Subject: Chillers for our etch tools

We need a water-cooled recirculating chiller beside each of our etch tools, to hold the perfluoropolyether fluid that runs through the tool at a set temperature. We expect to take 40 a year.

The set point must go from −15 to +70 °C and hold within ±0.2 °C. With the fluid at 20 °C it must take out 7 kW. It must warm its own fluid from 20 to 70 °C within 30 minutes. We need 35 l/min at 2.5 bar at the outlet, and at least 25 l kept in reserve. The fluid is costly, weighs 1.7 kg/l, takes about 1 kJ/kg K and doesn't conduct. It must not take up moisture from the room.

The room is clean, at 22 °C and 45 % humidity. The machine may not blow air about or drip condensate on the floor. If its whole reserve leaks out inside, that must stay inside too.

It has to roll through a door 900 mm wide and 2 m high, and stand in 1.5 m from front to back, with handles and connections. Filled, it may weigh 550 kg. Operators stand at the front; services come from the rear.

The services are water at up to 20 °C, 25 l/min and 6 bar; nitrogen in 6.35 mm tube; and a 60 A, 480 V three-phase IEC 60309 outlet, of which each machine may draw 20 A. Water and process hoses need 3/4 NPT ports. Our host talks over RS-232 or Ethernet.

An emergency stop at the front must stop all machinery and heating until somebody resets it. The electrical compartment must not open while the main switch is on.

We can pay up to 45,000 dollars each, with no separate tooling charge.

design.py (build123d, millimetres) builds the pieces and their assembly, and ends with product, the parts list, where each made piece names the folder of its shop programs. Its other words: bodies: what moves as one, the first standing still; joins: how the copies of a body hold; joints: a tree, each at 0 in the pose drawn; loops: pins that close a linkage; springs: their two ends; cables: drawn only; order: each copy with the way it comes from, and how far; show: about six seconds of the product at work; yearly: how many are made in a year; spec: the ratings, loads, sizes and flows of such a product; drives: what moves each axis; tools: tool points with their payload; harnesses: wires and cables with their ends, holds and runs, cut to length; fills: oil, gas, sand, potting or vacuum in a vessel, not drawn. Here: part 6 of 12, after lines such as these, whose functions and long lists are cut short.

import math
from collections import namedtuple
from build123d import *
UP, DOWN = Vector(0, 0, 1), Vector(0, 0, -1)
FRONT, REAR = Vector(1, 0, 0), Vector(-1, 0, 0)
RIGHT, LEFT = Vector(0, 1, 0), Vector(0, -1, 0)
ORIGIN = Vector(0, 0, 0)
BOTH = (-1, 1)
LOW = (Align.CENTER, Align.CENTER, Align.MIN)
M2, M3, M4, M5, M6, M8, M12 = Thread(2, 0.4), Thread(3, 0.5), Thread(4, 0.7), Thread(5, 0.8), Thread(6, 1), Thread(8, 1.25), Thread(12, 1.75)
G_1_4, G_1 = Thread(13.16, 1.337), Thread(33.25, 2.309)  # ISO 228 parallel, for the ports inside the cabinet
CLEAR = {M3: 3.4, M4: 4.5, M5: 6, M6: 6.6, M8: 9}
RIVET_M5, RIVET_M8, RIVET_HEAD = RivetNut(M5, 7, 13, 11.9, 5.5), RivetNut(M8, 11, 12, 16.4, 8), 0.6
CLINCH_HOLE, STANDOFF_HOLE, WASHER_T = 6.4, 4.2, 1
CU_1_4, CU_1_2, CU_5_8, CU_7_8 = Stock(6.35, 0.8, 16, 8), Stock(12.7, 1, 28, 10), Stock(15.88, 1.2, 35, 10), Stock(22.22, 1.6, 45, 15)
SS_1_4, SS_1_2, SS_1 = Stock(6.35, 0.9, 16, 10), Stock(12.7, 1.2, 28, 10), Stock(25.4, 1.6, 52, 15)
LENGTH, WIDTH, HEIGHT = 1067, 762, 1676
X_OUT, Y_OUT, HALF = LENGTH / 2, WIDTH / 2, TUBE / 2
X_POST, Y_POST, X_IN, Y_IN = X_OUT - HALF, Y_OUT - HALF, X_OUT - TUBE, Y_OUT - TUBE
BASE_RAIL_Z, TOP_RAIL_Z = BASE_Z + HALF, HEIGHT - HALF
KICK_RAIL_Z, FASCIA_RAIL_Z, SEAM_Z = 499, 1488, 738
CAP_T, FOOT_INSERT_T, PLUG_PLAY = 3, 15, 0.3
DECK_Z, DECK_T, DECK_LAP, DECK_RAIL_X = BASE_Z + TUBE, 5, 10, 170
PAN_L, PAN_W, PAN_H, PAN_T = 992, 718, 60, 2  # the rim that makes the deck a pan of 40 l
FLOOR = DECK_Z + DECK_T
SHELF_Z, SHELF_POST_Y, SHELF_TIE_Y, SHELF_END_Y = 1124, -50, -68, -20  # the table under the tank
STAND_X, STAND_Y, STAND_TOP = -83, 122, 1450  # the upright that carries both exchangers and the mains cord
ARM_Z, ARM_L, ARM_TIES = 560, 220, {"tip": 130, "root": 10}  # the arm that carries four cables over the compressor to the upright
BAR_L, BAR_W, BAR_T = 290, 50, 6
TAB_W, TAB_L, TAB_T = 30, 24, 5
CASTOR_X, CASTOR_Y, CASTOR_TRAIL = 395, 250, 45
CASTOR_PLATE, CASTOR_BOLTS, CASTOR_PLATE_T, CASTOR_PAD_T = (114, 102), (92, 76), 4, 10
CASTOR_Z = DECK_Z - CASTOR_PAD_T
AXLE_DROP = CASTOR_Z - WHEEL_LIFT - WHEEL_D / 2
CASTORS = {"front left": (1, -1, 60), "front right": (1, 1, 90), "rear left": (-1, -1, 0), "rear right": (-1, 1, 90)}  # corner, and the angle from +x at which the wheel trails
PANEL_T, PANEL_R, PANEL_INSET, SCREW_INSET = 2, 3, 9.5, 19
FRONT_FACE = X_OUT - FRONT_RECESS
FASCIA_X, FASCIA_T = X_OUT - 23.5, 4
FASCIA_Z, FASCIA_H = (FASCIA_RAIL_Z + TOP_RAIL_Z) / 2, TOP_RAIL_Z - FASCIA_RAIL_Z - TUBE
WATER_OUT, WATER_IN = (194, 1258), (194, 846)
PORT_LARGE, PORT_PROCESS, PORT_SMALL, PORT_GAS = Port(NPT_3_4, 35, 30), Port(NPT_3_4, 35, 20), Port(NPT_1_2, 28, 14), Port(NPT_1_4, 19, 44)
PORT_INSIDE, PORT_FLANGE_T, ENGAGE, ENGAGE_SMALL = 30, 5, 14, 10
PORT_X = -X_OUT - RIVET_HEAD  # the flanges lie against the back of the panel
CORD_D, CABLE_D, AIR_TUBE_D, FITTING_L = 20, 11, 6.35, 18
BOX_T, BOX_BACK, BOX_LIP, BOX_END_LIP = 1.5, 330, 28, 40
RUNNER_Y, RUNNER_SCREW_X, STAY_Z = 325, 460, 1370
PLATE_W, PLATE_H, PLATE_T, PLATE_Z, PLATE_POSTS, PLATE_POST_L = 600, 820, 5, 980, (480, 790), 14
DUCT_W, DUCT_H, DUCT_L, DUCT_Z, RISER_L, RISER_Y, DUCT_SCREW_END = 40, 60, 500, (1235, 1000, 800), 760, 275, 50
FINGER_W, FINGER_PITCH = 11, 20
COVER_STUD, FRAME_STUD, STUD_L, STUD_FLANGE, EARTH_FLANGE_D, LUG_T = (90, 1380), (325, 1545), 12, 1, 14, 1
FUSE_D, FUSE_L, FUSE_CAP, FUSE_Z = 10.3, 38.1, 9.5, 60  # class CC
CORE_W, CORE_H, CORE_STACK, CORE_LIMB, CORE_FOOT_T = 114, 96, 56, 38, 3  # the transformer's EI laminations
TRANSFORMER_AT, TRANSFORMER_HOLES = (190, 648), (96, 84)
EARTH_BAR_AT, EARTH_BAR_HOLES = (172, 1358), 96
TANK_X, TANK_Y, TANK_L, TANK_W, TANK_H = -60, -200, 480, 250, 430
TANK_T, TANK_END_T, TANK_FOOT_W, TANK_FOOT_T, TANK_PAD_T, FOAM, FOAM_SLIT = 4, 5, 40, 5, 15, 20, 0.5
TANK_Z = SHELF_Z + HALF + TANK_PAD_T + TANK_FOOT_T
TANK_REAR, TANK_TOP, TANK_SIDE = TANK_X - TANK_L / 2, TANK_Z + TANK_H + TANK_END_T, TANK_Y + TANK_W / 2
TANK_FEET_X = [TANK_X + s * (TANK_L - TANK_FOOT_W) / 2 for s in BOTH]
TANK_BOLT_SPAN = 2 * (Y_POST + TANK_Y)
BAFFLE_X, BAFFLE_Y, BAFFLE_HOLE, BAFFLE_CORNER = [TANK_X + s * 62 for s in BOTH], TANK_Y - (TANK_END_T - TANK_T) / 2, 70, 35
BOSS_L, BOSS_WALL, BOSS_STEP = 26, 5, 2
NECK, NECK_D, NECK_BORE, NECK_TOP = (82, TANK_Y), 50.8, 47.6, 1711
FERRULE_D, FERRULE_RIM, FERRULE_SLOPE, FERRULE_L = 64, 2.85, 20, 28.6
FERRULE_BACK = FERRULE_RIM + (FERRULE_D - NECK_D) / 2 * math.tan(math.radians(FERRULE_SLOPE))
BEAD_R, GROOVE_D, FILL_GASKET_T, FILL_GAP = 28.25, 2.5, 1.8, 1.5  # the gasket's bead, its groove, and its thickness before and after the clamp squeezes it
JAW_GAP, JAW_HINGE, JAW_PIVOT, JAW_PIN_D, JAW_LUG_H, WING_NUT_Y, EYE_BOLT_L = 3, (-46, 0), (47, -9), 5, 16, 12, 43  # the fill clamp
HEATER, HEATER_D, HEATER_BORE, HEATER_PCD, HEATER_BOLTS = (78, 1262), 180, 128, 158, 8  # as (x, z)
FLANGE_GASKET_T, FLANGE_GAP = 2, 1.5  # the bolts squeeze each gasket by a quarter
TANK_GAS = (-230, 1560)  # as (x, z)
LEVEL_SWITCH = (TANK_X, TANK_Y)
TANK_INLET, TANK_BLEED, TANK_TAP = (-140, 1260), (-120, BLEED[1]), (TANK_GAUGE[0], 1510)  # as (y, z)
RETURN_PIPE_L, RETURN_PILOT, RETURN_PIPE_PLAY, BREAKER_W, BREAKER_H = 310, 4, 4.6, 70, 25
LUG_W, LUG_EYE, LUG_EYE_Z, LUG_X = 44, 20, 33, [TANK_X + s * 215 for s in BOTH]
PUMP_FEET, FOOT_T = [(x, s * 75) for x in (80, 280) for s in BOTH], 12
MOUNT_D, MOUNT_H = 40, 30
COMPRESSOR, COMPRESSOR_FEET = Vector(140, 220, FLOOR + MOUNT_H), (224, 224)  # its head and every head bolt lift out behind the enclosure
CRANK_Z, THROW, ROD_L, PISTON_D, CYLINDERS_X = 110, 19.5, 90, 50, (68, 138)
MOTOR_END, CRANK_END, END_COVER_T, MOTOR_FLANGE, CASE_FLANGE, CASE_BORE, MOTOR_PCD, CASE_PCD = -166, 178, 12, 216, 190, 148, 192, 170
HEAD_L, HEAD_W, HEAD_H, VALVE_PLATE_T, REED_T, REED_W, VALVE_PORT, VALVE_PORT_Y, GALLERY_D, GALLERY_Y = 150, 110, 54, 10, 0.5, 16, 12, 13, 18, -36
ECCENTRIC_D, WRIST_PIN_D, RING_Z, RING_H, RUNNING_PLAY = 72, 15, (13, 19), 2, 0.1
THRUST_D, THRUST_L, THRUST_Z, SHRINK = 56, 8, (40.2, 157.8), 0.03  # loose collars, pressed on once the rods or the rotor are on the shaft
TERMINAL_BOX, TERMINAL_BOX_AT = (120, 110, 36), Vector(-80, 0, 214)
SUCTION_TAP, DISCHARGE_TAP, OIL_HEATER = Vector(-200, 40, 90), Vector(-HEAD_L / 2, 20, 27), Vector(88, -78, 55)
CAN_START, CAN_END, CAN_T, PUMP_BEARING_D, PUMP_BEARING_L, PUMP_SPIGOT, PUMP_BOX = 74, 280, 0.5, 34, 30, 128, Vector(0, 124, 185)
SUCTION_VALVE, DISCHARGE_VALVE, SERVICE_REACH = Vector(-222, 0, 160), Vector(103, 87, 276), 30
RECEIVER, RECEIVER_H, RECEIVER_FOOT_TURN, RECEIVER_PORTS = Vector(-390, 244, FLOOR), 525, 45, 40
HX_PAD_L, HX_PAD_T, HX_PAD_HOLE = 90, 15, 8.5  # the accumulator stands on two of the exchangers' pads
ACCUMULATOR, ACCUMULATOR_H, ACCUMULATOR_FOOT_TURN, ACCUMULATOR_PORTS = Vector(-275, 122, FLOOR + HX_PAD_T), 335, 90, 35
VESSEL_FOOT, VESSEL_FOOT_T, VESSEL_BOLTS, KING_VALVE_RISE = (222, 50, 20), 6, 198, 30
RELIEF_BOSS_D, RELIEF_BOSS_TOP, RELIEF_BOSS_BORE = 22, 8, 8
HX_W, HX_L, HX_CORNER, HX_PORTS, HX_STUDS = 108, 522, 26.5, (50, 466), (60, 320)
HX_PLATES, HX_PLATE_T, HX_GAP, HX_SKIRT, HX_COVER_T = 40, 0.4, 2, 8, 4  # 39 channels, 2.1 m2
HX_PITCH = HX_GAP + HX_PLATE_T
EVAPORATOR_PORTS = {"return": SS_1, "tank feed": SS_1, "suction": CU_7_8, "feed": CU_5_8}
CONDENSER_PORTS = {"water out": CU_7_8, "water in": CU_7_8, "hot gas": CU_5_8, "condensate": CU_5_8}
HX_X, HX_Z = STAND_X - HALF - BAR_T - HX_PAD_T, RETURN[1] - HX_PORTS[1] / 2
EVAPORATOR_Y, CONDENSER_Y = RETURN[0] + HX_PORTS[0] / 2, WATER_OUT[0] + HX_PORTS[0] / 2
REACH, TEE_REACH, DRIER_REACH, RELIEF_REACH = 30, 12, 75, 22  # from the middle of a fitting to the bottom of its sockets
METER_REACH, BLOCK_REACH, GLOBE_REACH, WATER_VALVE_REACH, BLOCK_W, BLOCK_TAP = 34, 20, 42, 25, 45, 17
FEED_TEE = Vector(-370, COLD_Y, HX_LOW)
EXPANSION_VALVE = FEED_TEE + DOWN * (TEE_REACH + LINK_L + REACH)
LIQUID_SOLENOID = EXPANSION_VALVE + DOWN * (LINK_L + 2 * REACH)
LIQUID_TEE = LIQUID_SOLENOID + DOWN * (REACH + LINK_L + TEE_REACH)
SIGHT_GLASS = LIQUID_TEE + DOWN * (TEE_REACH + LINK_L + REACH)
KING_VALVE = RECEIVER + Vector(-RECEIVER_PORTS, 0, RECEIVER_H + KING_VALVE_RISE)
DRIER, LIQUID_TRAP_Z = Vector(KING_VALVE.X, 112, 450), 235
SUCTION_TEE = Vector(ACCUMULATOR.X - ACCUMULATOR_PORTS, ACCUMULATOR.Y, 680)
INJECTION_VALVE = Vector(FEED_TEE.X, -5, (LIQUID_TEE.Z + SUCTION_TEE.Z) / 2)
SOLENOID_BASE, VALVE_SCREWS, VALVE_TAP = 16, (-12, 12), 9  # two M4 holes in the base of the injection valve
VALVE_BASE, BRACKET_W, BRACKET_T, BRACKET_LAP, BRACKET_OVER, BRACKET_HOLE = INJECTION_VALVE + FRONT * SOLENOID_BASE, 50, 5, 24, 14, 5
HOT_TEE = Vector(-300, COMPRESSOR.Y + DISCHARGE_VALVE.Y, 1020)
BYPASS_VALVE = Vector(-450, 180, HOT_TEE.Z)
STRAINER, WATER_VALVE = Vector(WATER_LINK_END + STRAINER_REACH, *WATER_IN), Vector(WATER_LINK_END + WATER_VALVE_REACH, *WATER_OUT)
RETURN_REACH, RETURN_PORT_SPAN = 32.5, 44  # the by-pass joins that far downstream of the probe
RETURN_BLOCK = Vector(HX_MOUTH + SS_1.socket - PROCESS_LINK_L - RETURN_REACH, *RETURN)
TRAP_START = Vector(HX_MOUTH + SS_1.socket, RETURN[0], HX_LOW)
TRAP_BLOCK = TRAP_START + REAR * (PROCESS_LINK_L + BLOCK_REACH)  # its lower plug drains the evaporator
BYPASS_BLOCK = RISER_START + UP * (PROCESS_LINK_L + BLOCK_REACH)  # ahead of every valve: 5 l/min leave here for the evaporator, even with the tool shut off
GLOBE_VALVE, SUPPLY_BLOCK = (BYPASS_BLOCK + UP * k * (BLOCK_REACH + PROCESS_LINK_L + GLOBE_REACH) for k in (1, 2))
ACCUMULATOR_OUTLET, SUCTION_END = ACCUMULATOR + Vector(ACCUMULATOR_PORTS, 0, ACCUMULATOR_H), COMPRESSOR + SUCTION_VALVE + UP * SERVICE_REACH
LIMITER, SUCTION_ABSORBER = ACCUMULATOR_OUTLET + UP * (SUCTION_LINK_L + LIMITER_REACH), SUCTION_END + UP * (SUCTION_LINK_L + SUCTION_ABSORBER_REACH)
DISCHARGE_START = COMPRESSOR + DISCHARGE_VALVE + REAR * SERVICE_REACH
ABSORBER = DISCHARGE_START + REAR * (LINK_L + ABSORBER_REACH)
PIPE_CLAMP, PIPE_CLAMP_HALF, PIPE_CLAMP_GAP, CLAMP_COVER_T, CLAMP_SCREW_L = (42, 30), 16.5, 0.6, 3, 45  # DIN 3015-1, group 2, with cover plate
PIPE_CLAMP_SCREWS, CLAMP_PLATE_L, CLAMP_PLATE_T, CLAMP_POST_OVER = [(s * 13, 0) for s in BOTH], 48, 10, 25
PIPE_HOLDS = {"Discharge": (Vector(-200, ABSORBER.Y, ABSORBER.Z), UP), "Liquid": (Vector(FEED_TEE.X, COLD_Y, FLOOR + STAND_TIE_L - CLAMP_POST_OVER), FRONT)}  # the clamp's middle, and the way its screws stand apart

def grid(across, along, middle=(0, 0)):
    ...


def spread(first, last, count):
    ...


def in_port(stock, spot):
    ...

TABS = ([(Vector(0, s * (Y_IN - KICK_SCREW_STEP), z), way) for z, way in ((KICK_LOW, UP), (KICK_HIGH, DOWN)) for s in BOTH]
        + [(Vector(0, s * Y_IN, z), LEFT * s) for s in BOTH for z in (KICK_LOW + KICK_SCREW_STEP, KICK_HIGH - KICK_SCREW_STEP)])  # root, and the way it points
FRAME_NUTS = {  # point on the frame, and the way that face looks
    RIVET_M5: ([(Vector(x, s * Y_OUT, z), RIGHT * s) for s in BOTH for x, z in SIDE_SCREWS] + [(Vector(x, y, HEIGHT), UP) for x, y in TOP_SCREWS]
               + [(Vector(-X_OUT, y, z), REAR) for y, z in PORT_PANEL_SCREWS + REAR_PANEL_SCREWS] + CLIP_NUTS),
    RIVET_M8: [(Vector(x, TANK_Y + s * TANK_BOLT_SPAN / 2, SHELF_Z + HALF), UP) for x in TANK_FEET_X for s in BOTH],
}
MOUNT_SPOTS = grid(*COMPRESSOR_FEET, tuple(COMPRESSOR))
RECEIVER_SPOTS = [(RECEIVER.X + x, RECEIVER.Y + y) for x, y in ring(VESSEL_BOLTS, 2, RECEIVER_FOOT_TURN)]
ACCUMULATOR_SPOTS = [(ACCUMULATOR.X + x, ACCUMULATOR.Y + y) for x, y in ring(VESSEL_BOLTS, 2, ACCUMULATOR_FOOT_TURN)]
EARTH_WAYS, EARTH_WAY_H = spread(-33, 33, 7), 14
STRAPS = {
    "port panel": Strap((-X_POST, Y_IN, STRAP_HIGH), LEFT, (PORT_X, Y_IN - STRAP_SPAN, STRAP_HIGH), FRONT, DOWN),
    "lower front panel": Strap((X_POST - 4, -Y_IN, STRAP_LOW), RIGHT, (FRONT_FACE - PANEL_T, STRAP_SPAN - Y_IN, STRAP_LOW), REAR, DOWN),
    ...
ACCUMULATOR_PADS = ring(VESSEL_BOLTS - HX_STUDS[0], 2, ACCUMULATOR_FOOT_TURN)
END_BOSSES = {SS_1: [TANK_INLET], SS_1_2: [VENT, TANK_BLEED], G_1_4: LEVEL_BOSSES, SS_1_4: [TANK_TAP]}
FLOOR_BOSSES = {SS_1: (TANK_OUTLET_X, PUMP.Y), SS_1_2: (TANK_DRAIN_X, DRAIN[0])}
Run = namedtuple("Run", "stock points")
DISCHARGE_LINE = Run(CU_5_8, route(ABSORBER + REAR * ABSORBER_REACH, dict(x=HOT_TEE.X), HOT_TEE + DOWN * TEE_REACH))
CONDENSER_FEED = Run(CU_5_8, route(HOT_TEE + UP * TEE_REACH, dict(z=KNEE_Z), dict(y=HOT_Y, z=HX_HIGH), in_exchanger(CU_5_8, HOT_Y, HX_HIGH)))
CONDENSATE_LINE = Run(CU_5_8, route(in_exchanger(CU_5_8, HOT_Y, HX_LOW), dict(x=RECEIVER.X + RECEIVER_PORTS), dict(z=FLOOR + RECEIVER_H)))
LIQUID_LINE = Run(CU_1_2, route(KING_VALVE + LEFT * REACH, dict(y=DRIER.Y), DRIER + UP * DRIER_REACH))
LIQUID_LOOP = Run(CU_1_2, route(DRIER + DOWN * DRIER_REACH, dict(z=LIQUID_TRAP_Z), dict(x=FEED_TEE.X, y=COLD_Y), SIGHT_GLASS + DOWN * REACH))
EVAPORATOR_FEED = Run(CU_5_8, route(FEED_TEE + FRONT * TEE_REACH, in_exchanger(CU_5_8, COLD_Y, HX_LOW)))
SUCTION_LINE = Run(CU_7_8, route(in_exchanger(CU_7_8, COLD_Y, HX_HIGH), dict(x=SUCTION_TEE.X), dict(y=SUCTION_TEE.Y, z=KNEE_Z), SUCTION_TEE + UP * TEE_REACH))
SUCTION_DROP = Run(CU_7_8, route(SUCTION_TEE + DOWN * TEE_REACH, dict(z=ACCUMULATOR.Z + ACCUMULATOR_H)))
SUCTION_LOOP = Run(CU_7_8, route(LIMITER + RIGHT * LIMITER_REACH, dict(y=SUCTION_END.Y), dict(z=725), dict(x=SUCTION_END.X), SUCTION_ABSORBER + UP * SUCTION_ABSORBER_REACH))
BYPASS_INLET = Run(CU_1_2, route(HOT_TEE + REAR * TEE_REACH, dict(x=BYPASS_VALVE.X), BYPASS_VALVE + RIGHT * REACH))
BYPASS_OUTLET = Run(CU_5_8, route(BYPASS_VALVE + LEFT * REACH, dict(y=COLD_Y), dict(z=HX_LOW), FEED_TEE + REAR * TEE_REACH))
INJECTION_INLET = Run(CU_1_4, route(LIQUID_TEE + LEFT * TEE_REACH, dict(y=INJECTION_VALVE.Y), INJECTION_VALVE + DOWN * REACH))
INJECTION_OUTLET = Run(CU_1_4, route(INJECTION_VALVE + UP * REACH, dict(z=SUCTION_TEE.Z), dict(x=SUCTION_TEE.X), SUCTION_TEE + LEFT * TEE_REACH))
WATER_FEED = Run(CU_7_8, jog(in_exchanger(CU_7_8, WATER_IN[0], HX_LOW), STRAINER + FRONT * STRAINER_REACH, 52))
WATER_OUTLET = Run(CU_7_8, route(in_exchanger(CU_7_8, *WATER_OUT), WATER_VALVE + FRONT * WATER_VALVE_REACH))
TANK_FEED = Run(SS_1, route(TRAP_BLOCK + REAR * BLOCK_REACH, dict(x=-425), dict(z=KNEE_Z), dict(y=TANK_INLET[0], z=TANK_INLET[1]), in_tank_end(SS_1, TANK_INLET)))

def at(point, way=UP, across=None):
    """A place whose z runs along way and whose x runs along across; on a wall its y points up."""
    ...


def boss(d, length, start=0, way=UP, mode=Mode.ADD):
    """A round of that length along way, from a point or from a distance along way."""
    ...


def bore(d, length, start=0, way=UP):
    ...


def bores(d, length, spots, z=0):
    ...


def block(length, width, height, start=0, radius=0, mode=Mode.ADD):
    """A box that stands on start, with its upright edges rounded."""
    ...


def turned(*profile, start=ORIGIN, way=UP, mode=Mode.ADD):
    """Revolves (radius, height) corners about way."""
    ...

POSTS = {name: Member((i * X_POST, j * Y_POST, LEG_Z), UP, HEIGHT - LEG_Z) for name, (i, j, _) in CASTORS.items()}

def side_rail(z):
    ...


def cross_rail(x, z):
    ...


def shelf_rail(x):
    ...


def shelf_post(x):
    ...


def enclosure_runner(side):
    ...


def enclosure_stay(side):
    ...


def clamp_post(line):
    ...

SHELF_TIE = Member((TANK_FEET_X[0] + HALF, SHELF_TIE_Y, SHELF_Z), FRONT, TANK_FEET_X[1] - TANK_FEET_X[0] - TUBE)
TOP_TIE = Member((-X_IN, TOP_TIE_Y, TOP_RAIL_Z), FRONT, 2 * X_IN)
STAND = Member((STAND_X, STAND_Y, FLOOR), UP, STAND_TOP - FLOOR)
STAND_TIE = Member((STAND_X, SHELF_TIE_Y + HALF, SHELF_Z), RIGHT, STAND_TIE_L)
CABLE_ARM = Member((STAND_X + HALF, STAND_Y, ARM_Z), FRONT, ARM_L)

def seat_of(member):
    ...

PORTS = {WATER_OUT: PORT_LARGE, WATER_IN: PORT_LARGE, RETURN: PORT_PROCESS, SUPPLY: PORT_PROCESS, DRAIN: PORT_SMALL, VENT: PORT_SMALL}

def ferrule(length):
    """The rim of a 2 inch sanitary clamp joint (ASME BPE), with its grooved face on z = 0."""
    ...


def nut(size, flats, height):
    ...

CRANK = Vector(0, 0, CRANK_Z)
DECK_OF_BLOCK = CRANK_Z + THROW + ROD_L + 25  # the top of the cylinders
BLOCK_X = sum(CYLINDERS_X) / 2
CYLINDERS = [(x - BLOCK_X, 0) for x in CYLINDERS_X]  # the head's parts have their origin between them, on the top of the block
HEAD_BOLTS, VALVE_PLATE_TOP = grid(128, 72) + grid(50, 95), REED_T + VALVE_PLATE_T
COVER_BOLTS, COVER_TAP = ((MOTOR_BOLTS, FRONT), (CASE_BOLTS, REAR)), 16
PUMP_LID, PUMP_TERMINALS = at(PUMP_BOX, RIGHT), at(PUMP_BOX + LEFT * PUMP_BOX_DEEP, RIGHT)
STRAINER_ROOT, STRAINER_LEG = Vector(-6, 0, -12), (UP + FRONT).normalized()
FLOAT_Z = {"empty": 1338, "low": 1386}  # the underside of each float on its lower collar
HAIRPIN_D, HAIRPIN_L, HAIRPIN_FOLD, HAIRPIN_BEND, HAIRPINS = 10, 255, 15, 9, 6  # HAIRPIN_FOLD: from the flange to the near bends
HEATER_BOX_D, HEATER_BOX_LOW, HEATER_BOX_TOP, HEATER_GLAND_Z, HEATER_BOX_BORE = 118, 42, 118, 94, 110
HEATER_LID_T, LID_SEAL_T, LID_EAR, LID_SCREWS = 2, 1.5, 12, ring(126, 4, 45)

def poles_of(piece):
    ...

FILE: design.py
def make_control_transformer():
    """Foot, core and terminal strip."""
    with BuildPart() as transformer:
        block(CORE_W, 102, CORE_FOOT_T, radius=4)
        block(CORE_W, CORE_STACK, CORE_H, CORE_FOOT_T)
        block(90, 30, 14, CORE_FOOT_T + CORE_H)
        for side in BOTH:
            block(CORE_LIMB / 2, CORE_STACK, CORE_H - CORE_LIMB, (side * 0.75 * CORE_LIMB, 0, CORE_FOOT_T + CORE_LIMB / 2), mode=Mode.SUBTRACT)
        bores(CLEAR[M5], CORE_FOOT_T, grid(*TRANSFORMER_HOLES))
    return transformer.part


def round_the_limb(over, inset, mode=Mode.ADD):
    """A layer that stands so far over the core's middle limb, and so far inside the ends of its windows."""
    block(CORE_LIMB + 2 * over, CORE_STACK + 2 * over, CORE_H - CORE_LIMB - 2 * inset, CORE_FOOT_T + CORE_LIMB / 2 + inset, radius=over, mode=mode)


def make_transformer_winding():
    """Bobbin and windings as one"""
    with BuildPart() as winding:
        round_the_limb(18, 0)
        round_the_limb(0, 0, Mode.SUBTRACT)
    return winding.part


def make_earth_bar():
    with BuildPart() as bar:
        block(EARTH_BAR_HOLES + 14, 12, 3)
        block(EARTH_BAR_HOLES - 14, 12, EARTH_WAY_H + 6)
        bores(CLEAR[M4], 3, [(s * EARTH_BAR_HOLES / 2, 0) for s in BOTH])
        for x in EARTH_WAYS:
            bore(6, 12, (x, -6, EARTH_WAY_H), RIGHT)
    return bar.part


def duct(length, gaps):
    """gaps: the side, place and width of each opening, where the fitter breaks fingers out."""
    fingers = [(x, s * (DUCT_W / 2 - 1), 0) for s in BOTH for x in spread((FINGER_PITCH - length) / 2, (length - FINGER_PITCH) / 2, length // FINGER_PITCH)
               if all(side != s or abs(x - middle) > (width + FINGER_W) / 2 for side, middle, width in gaps)]
    with BuildPart() as part:
        block(length, DUCT_W, 10)
        block(length, DUCT_W - 4, 10, 2, mode=Mode.SUBTRACT)
        with Locations(*fingers):
            Box(FINGER_W, 2, DUCT_H, align=LOW)
        for s in BOTH:  # grooves for the cover
            block(length, 1.6, 2.4, (0, s * DUCT_W / 2, DUCT_H - 5.2), mode=Mode.SUBTRACT)
        with BuildSketch():
            with GridLocations(length - 2 * DUCT_SCREW_END, 0, 2, 1):
                SlotOverall(15, CLEAR[M4])
        extrude(amount=2, mode=Mode.SUBTRACT)
    return part.part


def duct_cover(length):
    with BuildPart() as cover:
        block(length, DUCT_W + 3, 6.5, DUCT_H - 5)
        block(length, DUCT_W + 0.2, 3, DUCT_H - 3, mode=Mode.SUBTRACT)
        block(length, DUCT_W - 1, 2, DUCT_H - 5, mode=Mode.SUBTRACT)
    return cover.part


def make_upper_duct():
    return duct(DUCT_L, DUCT_GAPS[DUCT_Z[0]])


def make_middle_duct():
    return duct(DUCT_L, DUCT_GAPS[DUCT_Z[1]])


def make_lower_duct():
    return duct(DUCT_L, DUCT_GAPS[DUCT_Z[2]])


def make_riser_duct():
    return duct(RISER_L, [(side, z - PLATE_Z, DUCT_W + FINGER_PITCH) for z in DUCT_Z for side in BOTH])


def make_cross_duct_cover():
    return duct_cover(DUCT_L)


def make_riser_duct_cover():
    return duct_cover(RISER_L)


def make_earth_stud():
    """A weld stud whose wide flange is the bare face for the ring lug."""
    with BuildPart() as stud:
        boss(EARTH_FLANGE_D, STUD_FLANGE)
        boss(M5.d, STUD_L)
    return stud.part


def make_cover_earth_stud():
    return make_earth_stud()


def make_small_nut():
    return nut(M5, 8, 4.7)


# ---- Fill port

def make_fill_gasket():
    with BuildPart() as gasket:
        with BuildSketch(Plane.XZ):
            with Locations((BEAD_R, FILL_GAP / 2)):
                SlotCenterToCenter(FILL_GAP, GROOVE_D - 0.1, rotation=90)
        revolve()
        for d, mode in ((FERRULE_D, Mode.ADD), (NECK_BORE, Mode.SUBTRACT)):
            boss(d, FILL_GASKET_T, (FILL_GAP - FILL_GASKET_T) / 2, mode=mode)
    return gasket.part


def make_fill_cap():
    with BuildPart() as cap:
        ferrule(FERRULE_BACK)
    return cap.part

def clamp_half(side):
    """One jaw of the sanitary clamp, hinged toward -x. The jaw toward +y has the hinge's fork and the seat of the wing nut, the other the tongue and the eye bolt."""
    rim, slope, low = FERRULE_RIM + FILL_GAP / 2, math.tan(math.radians(FERRULE_SLOPE)), -JAW_LUG_H / 2
    with BuildPart() as jaw:
        boss(78, 18, -9)
        chamfer(jaw.edges().filter_by(GeomType.CIRCLE), 2)
        block(16, 24, JAW_LUG_H, (-43, 0, low), radius=5)
        block(20, 2 * WING_NUT_Y if side > 0 else 32, JAW_LUG_H, (45, 0, low), radius=4)
        turned((0, -9), (28, -9), (28, -rim - 4 * slope), (34, -rim + 2 * slope), (34, rim - 2 * slope), (28, rim + 4 * slope), (28, 9), (0, 9), mode=Mode.SUBTRACT)
        split(bisect_by=Plane.ZX.offset(side * JAW_GAP / 2), keep=Keep.TOP if side > 0 else Keep.BOTTOM)
        if side > 0:
            boss(12, JAW_LUG_H, (*JAW_HINGE, low))
            bore(15, 6.2, (*JAW_HINGE, -3.1))
        else:
            bore(13, JAW_LUG_H, (*JAW_HINGE, low))
            boss(14, 6, (*JAW_HINGE, -3))
            bore(JAW_PIN_D, JAW_LUG_H, (*JAW_PIVOT, low))
        block(15, 40, M8.d + 0.4, (JAW_PIVOT[0] + 1, 0, -M8.d / 2 - 0.2), mode=Mode.SUBTRACT)
        bore(JAW_PIN_D + (side < 0) * RUNNING_PLAY, JAW_LUG_H, (*JAW_HINGE, low))
    return jaw.part


def make_fill_clamp_jaw():
    return clamp_half(-1)


def make_fill_clamp_nut_jaw():
    return clamp_half(1)


def make_fill_clamp_pin():
    with BuildPart() as pin:
        shank, top = (JAW_PIN_D + 0.04) / 2, JAW_LUG_H / 2
        turned((0, -top), (shank, -top), (shank, top), (4, top), (3, top + 1.5), (0, top + 2))
    return pin.part


def make_fill_clamp_bolt():
    """z runs from its eye, which swings on a rivet, to its tip."""
    with BuildPart() as bolt:
        boss(12, M8.d, -M8.d / 2, RIGHT)
        boss(M8.d, EYE_BOLT_L - 4, 4)
        bore(JAW_PIN_D + RUNNING_PLAY, M8.d, -M8.d / 2, RIGHT)
    return bolt.part


def make_fill_wing_nut():
    with BuildPart() as nut:
        with BuildSketch(Plane.XZ), Locations((0, 26)):
            RectangleRounded(34, 16, 6)
        extrude(amount=3, both=True)
        boss(14, 24)
        bore(M8.d, 26)
    return nut.part


# ---- Where each copy sits, how it is joined, and the order in which it goes in

PLACES, JOINS, ORDER = {}, [], []
FAR = 1800  # a straight way in from outside the cabinet
OVER_RIM = UP * (PAN_H + 5)
IN_GAP = Pos(0, 0, (FLANGE_GAP - FLANGE_GASKET_T) / 2)  # a gasket has its free thickness, midway between its flanges
HERE, ON_CRANK, ON_BLOCK = [Location()], at(CRANK, FRONT, UP), Pos(BLOCK_X, 0, DECK_OF_BLOCK)
THROWS = [CRANK + Vector(x, 0, side * THROW) for x, side in zip(CYLINDERS_X, (1, -1))]


def alike(spots, *pieces):
    return dict.fromkeys(pieces, spots)


# What comes with the main part of a bought unit, and where it sits on that
COMES_WITH = {
    "Compressor housing": {
        **alike(HERE, "Compressor motor cover", "Compressor bearing cover", "Oil glass"),
        **alike([ON_CRANK], "Compressor stator", "Crankshaft", "Compressor rotor", "Rotor key"),
        **{piece: [ON_CRANK * Pos(0, 0, z)] for piece, z in zip(("Crank collar", "Oil slinger"), THRUST_Z)},
        **alike([ON_BLOCK], "Cylinder gasket", "Valve plate", "Head gasket", "Compressor head"),
        **alike([ON_BLOCK * Pos(*spot) for spot in CYLINDERS], "Suction reed", "Discharge reed", "Reed stop"),
        **alike([Pos(throw + UP * ROD_L) for throw in THROWS], "Piston", "Wrist pin"),
        **alike([Pos(TERMINAL_BOX_AT)], "Compressor terminal box", "Compressor terminal lid"),
        "Compressor terminal board": [Pos(TERMINAL_BOX_AT + UP * 3)],
        "Connecting rod": [at(throw, FRONT, UP) for throw in THROWS],
        "Main bearing": [ON_CRANK * Pos(0, 0, x) for x in (16, CRANK_END - 12)],
        "Compressor head bolt": [ON_BLOCK * Pos(x, y, HEAD_H) for x, y in HEAD_BOLTS],
        "Crankcase heater": [at(OIL_HEATER, LEFT)],
        "Suction service valve": [at(SUCTION_VALVE)],
        "Discharge service valve": [at(DISCHARGE_VALVE, REAR, LEFT)]},
    "Pump motor": {
        **alike(HERE, "Pump casing", "Pump O ring", "Pump end shield", "Pump stator", "Pump shaft", "Pump rotor", "Impeller"),
        "Impeller nut": [at(ORIGIN, DOWN)],
        "Pump can": [Pos(0, 0, CAN_START)],
        "Pump collar": [Pos(0, 0, z) for z in (CAN_START + 0.2, CAN_END - THRUST_L - 0.2)],
        "Pump bearing": [Pos(0, 0, z) for z in (CAN_START - PUMP_BEARING_L, CAN_END)],
        "Pump terminal board": [PUMP_TERMINALS]},
    **alike(alike(HERE, "Armature tube", "Solenoid plunger", "Plunger spring"), "Liquid solenoid valve", "Injection valve", "Hot gas valve"),
    "Serial socket": alike(HERE, "Serial insert"),
    "Inlet fitting": {"Release ring": [Pos(0, 0, FITTING_L)]},
    "Expansion valve": alike(HERE, "Expansion diaphragm", "Expansion needle", "Superheat spring", "Superheat screw"),
    "King valve": alike(HERE, "King valve cap"),
    "Sight glass": alike(HERE, "Sight window"),
    "Filter drier": alike(HERE, "Drier core"),
    "Water regulating valve": alike(HERE, "Water valve stem", "Range spring", "Range spring housing", "Range screw", "Water valve bellows"),
    "Strainer body": alike([at(STRAINER_ROOT, STRAINER_LEG)], "Strainer basket", "Strainer cap"),
    "Regulator body": alike(HERE, "Regulator diaphragm", "Regulator poppet", "Regulator return spring", "Regulator setting spring", "Regulator screw"),
    "Fuse holder": {"Fuse cartridge": [at((x, 0, FUSE_Z), RIGHT) for x in poles_of("Fuse holder")]},
    "Control transformer": alike(HERE, "Transformer winding"),
    "Relief valve": alike(HERE, "Relief poppet", "Poppet spring"),
    "Suction regulator": alike(HERE, "Suction poppet", "Suction spring"),
    "Flowmeter": {"Flow turbine": HERE, "Flow straightener": [at(ORIGIN, way) for way in (UP, DOWN)]},
    "Level switch": {"Level float": [Pos(0, 0, z - TANK_TOP - BOSS_L) for z in FLOAT_Z.values()]},
    "Immersion heater": {**alike(HERE, "Heater lid", "Overtemperature switch"), "Heater lid seal": [Pos(0, 0, HEATER_BOX_TOP - 0.1 * LID_SEAL_T)],
                         "Heater hairpin": [Rot(0, 0, 360 * k / HAIRPINS) for k in range(HAIRPINS)]},
}


def place(piece, *spots):
    """Sets copies of a piece, and gives their names."""
    have = PLACES.setdefault(piece, [])
    have += [spot if isinstance(spot, Location) else Location(Vector(spot)) for spot in spots]
    return [f"{piece}-{k + 1}" for k in range(len(have) - len(spots), len(have))]


def step(steps, names, way=None, travel=FAR):
    """way: the side that they come from, a list of moves from their place outward, or how they are formed in place."""
    entry = {"put": list(names)}
    if isinstance(way, str):
        entry["in_place"] = way
    elif isinstance(way, list):
        entry["path"] = [list(move) for move in way]
    elif way is not None:
        entry.update({"from": list(way), "travel": travel})
    steps.append(entry)
    return names


def join(how, names, *others):
    JOINS.extend([name, other, how] for name in names for other in others)


def put(steps, piece, spots, way=None, travel=FAR, **joined):
    """Sets copies, puts them in at one step, and joins them: weld=["Deck-1"]."""
    names = place(piece, *(spots if isinstance(spots, list) else [spots]))
    parts = [part for name in names for kind, seats in COMES_WITH.get(piece, {}).items() for part in place(kind, *[seat_of_copy(name) * seat for seat in seats])]
    step(steps, names + parts, way, travel)
    for how, others in joined.items():
        join(how, names, *others)
    return names


def unit(steps, pieces, spot, way=None, travel=FAR):
    """The parts of a bought unit that share one origin and go in together."""
    return step(steps, [name for piece in pieces for name in place(piece, spot)], way, travel)


def bring(steps, name, group, way, travel=FAR):
    """Puts in what was built aside."""
    steps.append({"group": name, "steps": group})
    step(steps, ["@" + name], way, travel)


def seat_of_copy(copy):
    piece, _, number = copy.rpartition("-")
    return PLACES[piece][int(number) - 1]


def outward(spot):
    return Plane(spot).z_dir


def on_wall(x, spots, way=FRONT):
    return [at((x, *spot), way) for spot in spots]


def screw_on(steps, spots):
    """Panel screws with their washers."""
    put(steps, "Panel washer", spots, outward(spots[0]), 60)
    put(steps, "Panel screw", [spot * Pos(0, 0, WASHER_T) for spot in spots], outward(spots[0]), 60)


def lock_under_deck(spots):
    """A lock nut on each bolt or stud that is screwed through the deck."""
    put(ORDER, "Hex nut", [at((x, y, DECK_Z), DOWN) for x, y in spots], DOWN, 200)


def earth_nut(steps, stud):
    seat = seat_of_copy(stud)
    put(steps, "Small nut", seat * Pos(0, 0, STUD_FLANGE + LUG_T), outward(seat), 40)


def chain(steps, how, *links, first=None):
    """Builds a line from its start: each (piece, place, side that it comes from) is joined to the one before."""
    names = list(first or [])
    for piece, spot, way in links:
        names += put(steps, piece, spot.points[0] if isinstance(spot, Run) else spot, way, 200, **{how: names[-1:]})
    return names


# The frame is MIG welded in a jig, coated, and then takes its rivet nuts.
MEMBERS = {}


def weld_member(piece, member, way, to, turn=0):
    names = put(ORDER, piece, Rot(0, 0, turn) * seat_of(member), way, weld=to)
    MEMBERS[names[0]] = (Plane(PLACES[piece][-1]), member.length)
    return names


def member_at(point):
    local = {name: (plane.to_local_coords(point), length) for name, (plane, length) in MEMBERS.items()}
    return next(name for name, (p, length) in local.items() if max(abs(p.X), abs(p.Y)) < HALF and 0 < p.Z < length)


post, end_rails = {}, {}
base_rails = weld_member("Base side rail", side_rail(BASE_RAIL_Z), None, [])
for end, x, rails in (("front", X_POST, (("Cross rail", BASE_RAIL_Z), ("Cross rail", KICK_RAIL_Z), ("Cross rail", FASCIA_RAIL_Z), ("Top front rail", TOP_RAIL_Z))),
                      ("rear", -X_POST, (("Base rear rail", BASE_RAIL_Z), ("Seam rail", SEAM_Z), ("Top rear rail", TOP_RAIL_Z)))):
    post[f"{end} left"] = weld_member(f"{end.title()} left post", POSTS[f"{end} left"], LEFT, base_rails)
    end_rails[end] = [weld_member(piece, cross_rail(x, z), RIGHT, post[f"{end} left"])[0] for piece, z in rails]
deck_rails = [weld_member("Cross rail", cross_rail(s * DECK_RAIL_X, BASE_RAIL_Z), RIGHT, base_rails)[0] for s in BOTH]
base_rails += weld_member("Base side rail", side_rail(BASE_RAIL_Z), RIGHT, deck_rails, turn=180)
deck = put(ORDER, "Deck", UP * DECK_Z, [UP * 20, RIGHT * FAR], weld=base_rails + deck_rails + [rails[0] for rails in end_rails.values()])
pan_rim = put(ORDER, "Pan rim", UP * FLOOR, [UP * 20, RIGHT * FAR], weld=deck)
put(ORDER, "Pan rim", Pos(0, 0, FLOOR) * Rot(0, 0, 180), [UP * 20, RIGHT * FAR], weld=deck + pan_rim)
for end, rails in end_rails.items():
    post[f"{end} right"] = weld_member(f"{end.title()} right post", POSTS[f"{end} right"], RIGHT, base_rails[1:] + rails)
for side, turn in (("left", 0), ("right", 180)):
    weld_member("Top side rail", side_rail(TOP_RAIL_Z), UP, post[f"front {side}"] + post[f"rear {side}"], turn)
for name, member in POSTS.items():
    put(ORDER, "Post cap", Vector(*member.start[:2], HEIGHT - CAP_T), UP, 60, weld=post[name])
    put(ORDER, "Foot insert", member.start, DOWN, 60, weld=post[name])
put(ORDER, "Castor pad", [Vector(i * CASTOR_X, j * CASTOR_Y, CASTOR_Z) for i, j, _ in CASTORS.values()], DOWN, 200, weld=deck)
shelf_side = weld_member("Shelf side rail", side_rail(SHELF_Z), LEFT, post["front left"] + post["rear left"])
shelf_rails = [weld_member("Shelf rail", shelf_rail(x), RIGHT, shelf_side + weld_member("Shelf post", shelf_post(x), UP, deck))[0] for x in TANK_FEET_X]
shelf_tie = weld_member("Shelf tie", SHELF_TIE, UP, shelf_rails)
stand = weld_member("Exchanger stand", STAND, UP, deck)
weld_member("Liquid post", STAND_TIE, UP, shelf_tie + stand)  # the same cut of tube ties the stand to the table
put(ORDER, "Post cap", Vector(STAND_X, STAND_Y, STAND_TOP - CAP_T), UP, weld=stand)
cable_arm = weld_member("Cable arm", CABLE_ARM, RIGHT, stand)
put(ORDER, "Post cap", seat_of(CABLE_ARM) * Pos(0, 0, ARM_L - CAP_T), FRONT, 60, weld=cable_arm)
top_tie = weld_member("Top tie", TOP_TIE, UP, [rails[-1] for rails in end_rails.values()])
for side, s in zip(("left", "right"), BOTH):
    runner = weld_member("Enclosure runner", enclosure_runner(s), RIGHT * s, end_rails["front"][1:2])
    put(ORDER, "Post cap", seat_of(enclosure_runner(s)), REAR, 60, weld=runner)
    stay = weld_member("Enclosure runner", enclosure_stay(s), RIGHT * s, post[f"front {side}"])  # a third and a fourth runner carry the stops
    put(ORDER, "Enclosure stop", at((BOX_BACK, s * Y_OUT, STAY_Z), REAR, LEFT * s), REAR, 60, weld=stay)
put(ORDER, "Valve bracket", VALVE_BASE, REAR, weld=["Shelf post-1"])
CLAMP_SEATS = {name: at(middle, RIGHT, across) for name, (middle, across) in PIPE_HOLDS.items()}
for name, seat in CLAMP_SEATS.items():
    member = clamp_post(name)
    upright = weld_member(f"{name} post", member, [OVER_RIM, RIGHT * FAR], deck)
    put(ORDER, "Post cap", Vector(member.start) + UP * (member.length - CAP_T), UP, 60, weld=upright)
    put(ORDER, "Clamp plate", seat * Pos(0, 0, -PIPE_CLAMP_HALF - CLAMP_PLATE_T), RIGHT, weld=upright)
put(ORDER, "Exchanger bar", on_wall(HX_X + HX_PAD_T, [(STAND_Y, HX_Z + s * HX_STUDS[1] / 2) for s in BOTH]), REAR, weld=stand)
fascia = put(ORDER, "Fascia", at((FASCIA_X - FASCIA_T, 0, FASCIA_Z), FRONT), FRONT, weld=post["front left"] + post["front right"] + end_rails["front"][2:])
frame_stud = put(ORDER, "Earth stud", on_wall(FASCIA_X - FASCIA_T, [FRAME_STUD], REAR), REAR, 100, weld=fascia)
strap_studs = {name: put(ORDER, "Earth stud", at(strap.frame_stud, strap.frame_way), strap.frame_way, 100, weld=[member_at(Vector(strap.frame_stud) - strap.frame_way)])
               for name, strap in STRAPS.items()}
TAB_X = FRONT_FACE - PANEL_T - TAB_T
for root, way in TABS:
    put(ORDER, "Panel tab", at(root + FRONT * TAB_X, FRONT, way), FRONT, 100, weld=[member_at(root + FRONT * X_POST - way)])
for piece, size in (("Panel rivet nut", RIVET_M5), ("Tank rivet nut", RIVET_M8)):
    for out in (LEFT, RIGHT, UP, REAR, FRONT):
        points = [point for point, way in FRAME_NUTS[size] if way == out]
        if points:
            for name, point in zip(put(ORDER, piece, [at(point, out) for point in points], out, 60), points):
                join("crimp", [name], member_at(point - out))

castors, feet = {}, {}
for name, (i, j, swing) in CASTORS.items():
    top, trail = Vector(i * CASTOR_X, j * CASTOR_Y, CASTOR_Z), FRONT.rotate(Axis.Z, swing)
    axle = at(top + trail * CASTOR_TRAIL + DOWN * AXLE_DROP, UP.cross(trail))
    castors[name] = (top, axle, step(ORDER, place("Castor plate", top) + place("Castor fork", at(top, UP, trail)) + place("Castor wheel", axle), DOWN, 200))
    for aside in (UP.cross(trail), DOWN.cross(trail)):
        bolts = [Vector(x, y, -CASTOR_PLATE_T) for x, y in grid(*CASTOR_BOLTS)]
        put(ORDER, "Short bolt", [at(top + bolt, DOWN) for bolt in bolts if bolt.dot(aside) > 0], [DOWN * 13, aside * 48, DOWN * 200])
    feet[name] = unit(ORDER, ("Foot stem", "Foot pad"), Vector(i * X_POST, j * Y_POST, 0), DOWN, 100)

# The tank is TIG welded and passivated, and is lowered in through the top of the frame.
tank = []
shell = put(tank, "Tank shell", Vector(TANK_X, TANK_Y, TANK_Z))
put(tank, "Vortex breaker", at((*FLOOR_BOSSES[SS_1], TANK_Z + TANK_T + BREAKER_H), DOWN), UP, 100, weld=shell)
tank_side = put(tank, "Tank side", at((TANK_X, TANK_SIDE, TANK_Z), LEFT), RIGHT, 100, weld=shell)
put(tank, "Tank baffle", [at((x - TANK_T / 2, BAFFLE_Y, TANK_Z + TANK_T), FRONT) for x in BAFFLE_X], UP, 500, weld=shell + tank_side)
rear_end = put(tank, "Tank rear end", at((TANK_REAR, TANK_Y, TANK_Z), FRONT), REAR, 100, weld=shell + tank_side)
front_end = put(tank, "Tank front end", at((TANK_REAR + TANK_L - TANK_END_T, TANK_Y, TANK_Z), FRONT), FRONT, 100, weld=shell + tank_side)
put(tank, "Tank foot", [Vector(x, TANK_Y, TANK_Z - TANK_FOOT_T) for x in TANK_FEET_X], DOWN, 100, weld=shell)
BOSS_PIECE = {SS_1: "Large tube boss", SS_1_2: "Medium tube boss", SS_1_4: "Gauge tube boss", G_1: "Large threaded boss", G_1_4: "Small threaded boss"}
end_boss = {spot: put(tank, BOSS_PIECE[size], at((TANK_REAR, *spot), REAR), REAR, 60, weld=rear_end) for size, spots in END_BOSSES.items() for spot in spots if spot != TANK_INLET}
group = []
end_boss[TANK_INLET] = put(group, BOSS_PIECE[SS_1], at((TANK_REAR, *TANK_INLET), REAR), weld=rear_end)
put(group, "Return pipe", at((TANK_REAR + TANK_T - RETURN_PILOT, *TANK_INLET), FRONT), FRONT, 60, weld=end_boss[TANK_INLET])
bring(tank, "return pipe", group, REAR, RETURN_PIPE_L + 20)  # guided through the baffles by hand, while the top is open
lid = put(tank, "Tank lid", Vector(TANK_X, TANK_Y, TANK_Z + TANK_H), UP, 100, weld=shell + tank_side + rear_end + front_end)
put(tank, "Lifting lug", [at((x - TANK_END_T / 2, TANK_Y, TANK_TOP), FRONT) for x in LUG_X], UP, 100, weld=lid)
floor_boss = {size: put(tank, BOSS_PIECE[size], at((*spot, TANK_Z), DOWN), DOWN, 60, weld=shell) for size, spot in FLOOR_BOSSES.items()}
put(tank, BOSS_PIECE[G_1], Vector(*LEVEL_SWITCH, TANK_TOP), UP, 60, weld=lid)
HEATER_SEAT, GAS_SEAT = (at((x, TANK_SIDE, z), RIGHT) for x, z in (HEATER, TANK_GAS))
put(tank, BOSS_PIECE[G_1_4], GAS_SEAT, RIGHT, 60, weld=tank_side)
put(tank, "Heater ring", HEATER_SEAT, RIGHT, 60, weld=tank_side)
neck = put(tank, "Fill neck", Vector(*NECK, TANK_TOP - TANK_END_T), UP, 60, weld=lid)
fill_ferrule = put(tank, "Fill ferrule", at((*NECK, NECK_TOP), DOWN), UP, 60, weld=neck)
put(ORDER, "Tank pad", [Vector(x, TANK_Y, SHELF_Z + HALF) for x in TANK_FEET_X], [UP * 20, LEFT * FAR])
bring(ORDER, "tank", tank, [UP * 40, RIGHT * 40, UP * FAR])
for s in BOTH:
    put(ORDER, "Tank bolt", [Vector(x, TANK_Y + s * TANK_BOLT_SPAN / 2, TANK_Z) for x in TANK_FEET_X], [UP * 45, RIGHT * s * FAR])

# Compressor
for x, y in MOUNT_SPOTS:
    unit(ORDER, ("Mount stud plate", "Mount rubber", "Mount nut plate"), Vector(x, y, FLOOR), UP, 100)
lock_under_deck(MOUNT_SPOTS)
CRANK_AT = COMPRESSOR + CRANK
CRANK_PINS = [COMPRESSOR + throw for throw in THROWS]
group = []
put(group, "Compressor housing", COMPRESSOR)  # the compressor comes assembled
for heads, way in COVER_BOLTS:
    put(group, "Flange bolt", [at(COMPRESSOR + head, -way) for head in heads], -way, 30)
bring(ORDER, "compressor", group, [OVER_RIM + DOWN * MOUNT_H, RIGHT * FAR])
join("press", ["Crank collar-1", "Oil slinger-1"], "Crankshaft-1")
for spots, way in ((MOUNT_SPOTS[::2], [UP * 200]), (MOUNT_SPOTS[1::2], [UP * 45, RIGHT * FAR])):
    put(ORDER, "Mount bolt", [Vector(x, y, COMPRESSOR.Z + FOOT_T) for x, y in spots], way)

# Each exchanger comes brazed and tested from its own maker.
HX_SEATS, stubs = {}, {}
for name, y, ports in (("evaporator", EVAPORATOR_Y, EVAPORATOR_PORTS), ("condenser", CONDENSER_Y, CONDENSER_PORTS)):
    group, seat = [], HX_SEATS.setdefault(name, at((HX_X, y, HX_Z), REAR, RIGHT))
    last = put(group, "Exchanger back", seat)
    for k in range(HX_PLATES):
        last = put(group, "Channel plate", seat * Pos(0, 0, HX_COVER_T + k * HX_PITCH) * Rot(0, 0, 180 * k), REAR, 20, braze=last)
    stubs.update(dict.fromkeys(ports, put(group, f"{name.capitalize()} front", seat, REAR, 20, braze=last)))
    put(group, "Exchanger pad", on_wall(HX_X, [(y, HX_Z + s * HX_STUDS[1] / 2) for s in BOTH]), FRONT, 60)
    bring(ORDER, name, group, [REAR * 25, RIGHT * FAR])
    put(ORDER, "Hex nut", on_wall(HX_X + HX_PAD_T + BAR_T, grid(*HX_STUDS, (y, HX_Z))), FRONT, 60)


# Each refrigerant line is built on the bench and then set into its last sockets.
group = []
feed = chain(group, "solder", ("Evaporator feed tube", EVAPORATOR_FEED, None), ("Hot gas tee", at(FEED_TEE, FRONT, DOWN), REAR),
             ("Liquid link", EXPANSION_VALVE + UP * REACH, DOWN), ("Expansion valve", at(EXPANSION_VALVE, UP, REAR), DOWN),
             ("Liquid link", LIQUID_SOLENOID + UP * REACH, DOWN), ("Liquid solenoid valve", at(LIQUID_SOLENOID, UP, REAR), DOWN),
             ("Liquid link", LIQUID_TEE + UP * TEE_REACH, DOWN), ("Liquid tee", at(LIQUID_TEE, UP, LEFT), DOWN),
             ("Liquid link", SIGHT_GLASS + UP * REACH, DOWN), ("Sight glass", at(SIGHT_GLASS, UP, REAR), DOWN))
bring(ORDER, "liquid riser", group, [REAR * 20, RIGHT * FAR])
join("solder", feed[:1], *stubs["feed"])

put(ORDER, "Exchanger pad", [at(ACCUMULATOR + Vector(x, y, -HX_PAD_T), UP, RIGHT) for x, y in ACCUMULATOR_PADS], [OVER_RIM, RIGHT * FAR])
group = []
accumulator = put(group, "Accumulator", ACCUMULATOR)
suction = chain(group, "solder", ("Suction drop tube", SUCTION_DROP, UP), ("Suction tee", at(SUCTION_TEE, UP, LEFT), UP), ("Suction tube", SUCTION_LINE, UP), first=accumulator)
bring(ORDER, "suction line", group, [REAR * 20, OVER_RIM, RIGHT * FAR])
join("solder", suction[-1:], *stubs["suction"])

put(ORDER, "Tank bolt", [Vector(x, y, ACCUMULATOR.Z + VESSEL_FOOT_T) for x, y in ACCUMULATOR_SPOTS], UP, 60)
lock_under_deck(ACCUMULATOR_SPOTS)
group = []
loop = chain(group, "solder", ("Suction link", ACCUMULATOR_OUTLET, None), ("Suction regulator", at(LIMITER, LEFT, DOWN), UP), ("Suction loop tube", SUCTION_LOOP, RIGHT),
             ("Suction absorber", SUCTION_ABSORBER, DOWN), ("Suction link", SUCTION_END, DOWN))
bring(ORDER, "suction loop", group, [UP * 20, RIGHT * FAR])
join("solder", loop[:1], *accumulator)
join("solder", loop[-1:], "Suction service valve-1")

group = []
injection = chain(group, "solder", ("Injection inlet tube", INJECTION_INLET, None), ("Injection valve", at(INJECTION_VALVE, UP, REAR), UP), ("Injection outlet tube", INJECTION_OUTLET, UP))
bring(ORDER, "injection line", group, LEFT)
join("solder", injection[:1], "Liquid tee-1")
join("solder", injection[-1:], "Suction tee-1")
put(ORDER, "Device screw", [at(VALVE_BASE + Vector(BRACKET_T, 0, z), FRONT) for z in VALVE_SCREWS], FRONT, 60)

group = []
RELIEF_BOSS = RECEIVER + Vector(0, RECEIVER_PORTS, RECEIVER_H)
receiver = put(group, "Receiver", RECEIVER)
king_valve = put(group, "King valve", KING_VALVE, UP, 200, solder=receiver)
put(group, "Condensate tube", CONDENSATE_LINE.points[0], UP, 200, solder=receiver + stubs["condensate"])
chain(group, "solder", ("Liquid tube", LIQUID_LINE, LEFT), ("Filter drier", at(DRIER, DOWN), DOWN), first=king_valve)
put(group, "Safety valve", RELIEF_BOSS + UP * RELIEF_BOSS_TOP, UP, 200)
bring(ORDER, "receiver", group, [REAR * 14, OVER_RIM, RIGHT * FAR])
put(ORDER, "Mount bolt", [Vector(x, y, FLOOR + VESSEL_FOOT_T) for x, y in RECEIVER_SPOTS], UP, 40)
lock_under_deck(RECEIVER_SPOTS)
put(ORDER, "Liquid loop tube", LIQUID_LOOP.points[0], [DOWN * 60, REAR * 45, LEFT * 250, OVER_RIM, REAR * FAR], solder=["Filter drier-1", "Sight glass-1"])

group = []
discharge = chain(group, "solder", ("Discharge link", at(DISCHARGE_START, REAR), None), ("Vibration absorber", at(ABSORBER, REAR), REAR), ("Discharge tube", DISCHARGE_LINE, REAR),
                  ("Hot gas tee", at(HOT_TEE, UP, REAR), UP), ("Condenser feed tube", CONDENSER_FEED, UP))
bring(ORDER, "discharge line", group, [REAR * 14, RIGHT * FAR])
join("solder", discharge[:1], "Discharge service valve-1")
join("solder", discharge[-1:], *stubs["hot gas"])

group = []
bypass = chain(group, "solder", ("Bypass inlet tube", BYPASS_INLET, None), ("Hot gas valve", at(BYPASS_VALVE, LEFT, UP), LEFT), ("Bypass outlet tube", BYPASS_OUTLET, LEFT))
bring(ORDER, "hot gas line", group, REAR)
join("solder", bypass[:1], discharge[-2])
join("solder", bypass[-1:], feed[1])

# Once the joints are cold, the inner half of each pipe clamp slides along its tube, in behind it.
for name, tube, behind, screw_way in (("Discharge", "Discharge tube-1", [REAR * 40, LEFT * 15, UP * 100], [RIGHT * FAR]),
                                      ("Liquid", "Liquid loop tube-1", [UP * 45, LEFT * 15, REAR * FAR], [RIGHT * 47, UP * 25, REAR * 32, LEFT * 25, REAR * FAR])):
    seat = CLAMP_SEATS[name]
    put(ORDER, f"{name} clamp half", seat * Rot(180, 0, 0), behind, clamp=[tube])
    put(ORDER, f"{name} clamp half", seat, RIGHT, 25, clamp=[tube])
    put(ORDER, "Clamp cover", seat * Pos(0, 0, PIPE_CLAMP_HALF), RIGHT, 20)
    put(ORDER, "Clamp screw", [seat * Pos(x, y, PIPE_CLAMP_HALF + CLAMP_COVER_T) for x, y in PIPE_CLAMP_SCREWS], screw_way)


def weld_flange(spot, coupling):
    """The flange slides and turns on its coupling, and is welded last, in the machine, where the jig has set it."""
    put(ORDER, "Small port flange" if PORTS[spot] is PORT_SMALL else "Large port flange", at((PORT_X + PORT_FLANGE_T, *spot), REAR), REAR, weld=coupling)


def fit_port(piece, spot, tube, how):
    """A jig plate, screwed to the port panel's rivet nuts, holds coupling and flange while the line's joints are made."""
    weld_flange(spot, put(ORDER, piece, at((PORT_X, *spot), REAR), REAR, **{how: [tube]}))


# Facility water: the strainer guards the condenser's inlet, and the regulating valve in its outlet keeps it flooded.
for spot, stub, tube, run, fitting, seat in ((WATER_IN, "water in", "Water feed tube", WATER_FEED, "Strainer body", at(STRAINER, FRONT, DOWN)),
                                             (WATER_OUT, "water out", "Water outlet tube", WATER_OUTLET, "Water regulating valve", at(WATER_VALVE, REAR, UP))):
    water = chain(ORDER, "solder", (tube, run, REAR), (fitting, seat, REAR), ("Water link", at(in_port(CU_7_8, spot), FRONT), REAR), first=stubs[stub])
    fit_port("Water port", spot, water[-1], "solder")


def union_end(steps, name, middle, way, reach):
    """Starts a spool with a union's tail."""
    face = at(middle + way * reach, way)
    tail = put(steps, f"{name} tail", face * Pos(0, 0, FLANGE_GAP))
    put(steps, f"{name} union nut", face, way, 80)
    return tail


def between_unions(name, piece, seat, reach):
    """A body and its gaskets, once the spool in front is welded and cold, and before the one behind goes in."""
    put(ORDER, f"{name} gasket", at(seat.position + FRONT * reach, FRONT) * IN_GAP, REAR)
    names = put(ORDER, piece, seat, REAR)
    put(ORDER, f"{name} gasket", at(seat.position + REAR * reach, REAR) * IN_GAP, REAR)
    return names


# Process loop, TIG welded in its sockets. Flowmeter and relief valve lie between unions; the globe and bleed valves are serviced through their bonnets.
TRAP_SEAT, RETURN_SEAT, BYPASS_SEAT, SUPPLY_SEAT = at(TRAP_BLOCK, REAR, DOWN), at(RETURN_BLOCK, FRONT, UP), at(BYPASS_BLOCK, UP, REAR), at(SUPPLY_BLOCK, UP, LEFT)
trap = chain(ORDER, "weld", ("Process link", at(TRAP_START, REAR), REAR), ("Sensor block", TRAP_SEAT, REAR), first=stubs["tank feed"])
put(ORDER, "Tank feed tube", TANK_FEED.points[0], REAR, weld=trap[-1:] + end_boss[TANK_INLET])
for way in (DOWN, LEFT):
    put(ORDER, "Pipe plug", at(TRAP_BLOCK + way * BLOCK_W / 2, way), [way * 14, LEFT * FAR])
back = chain(ORDER, "weld", ("Process link", at(RETURN_BLOCK + FRONT * RETURN_REACH, FRONT), REAR), ("Return block", RETURN_SEAT, REAR), first=stubs["return"])
group = []
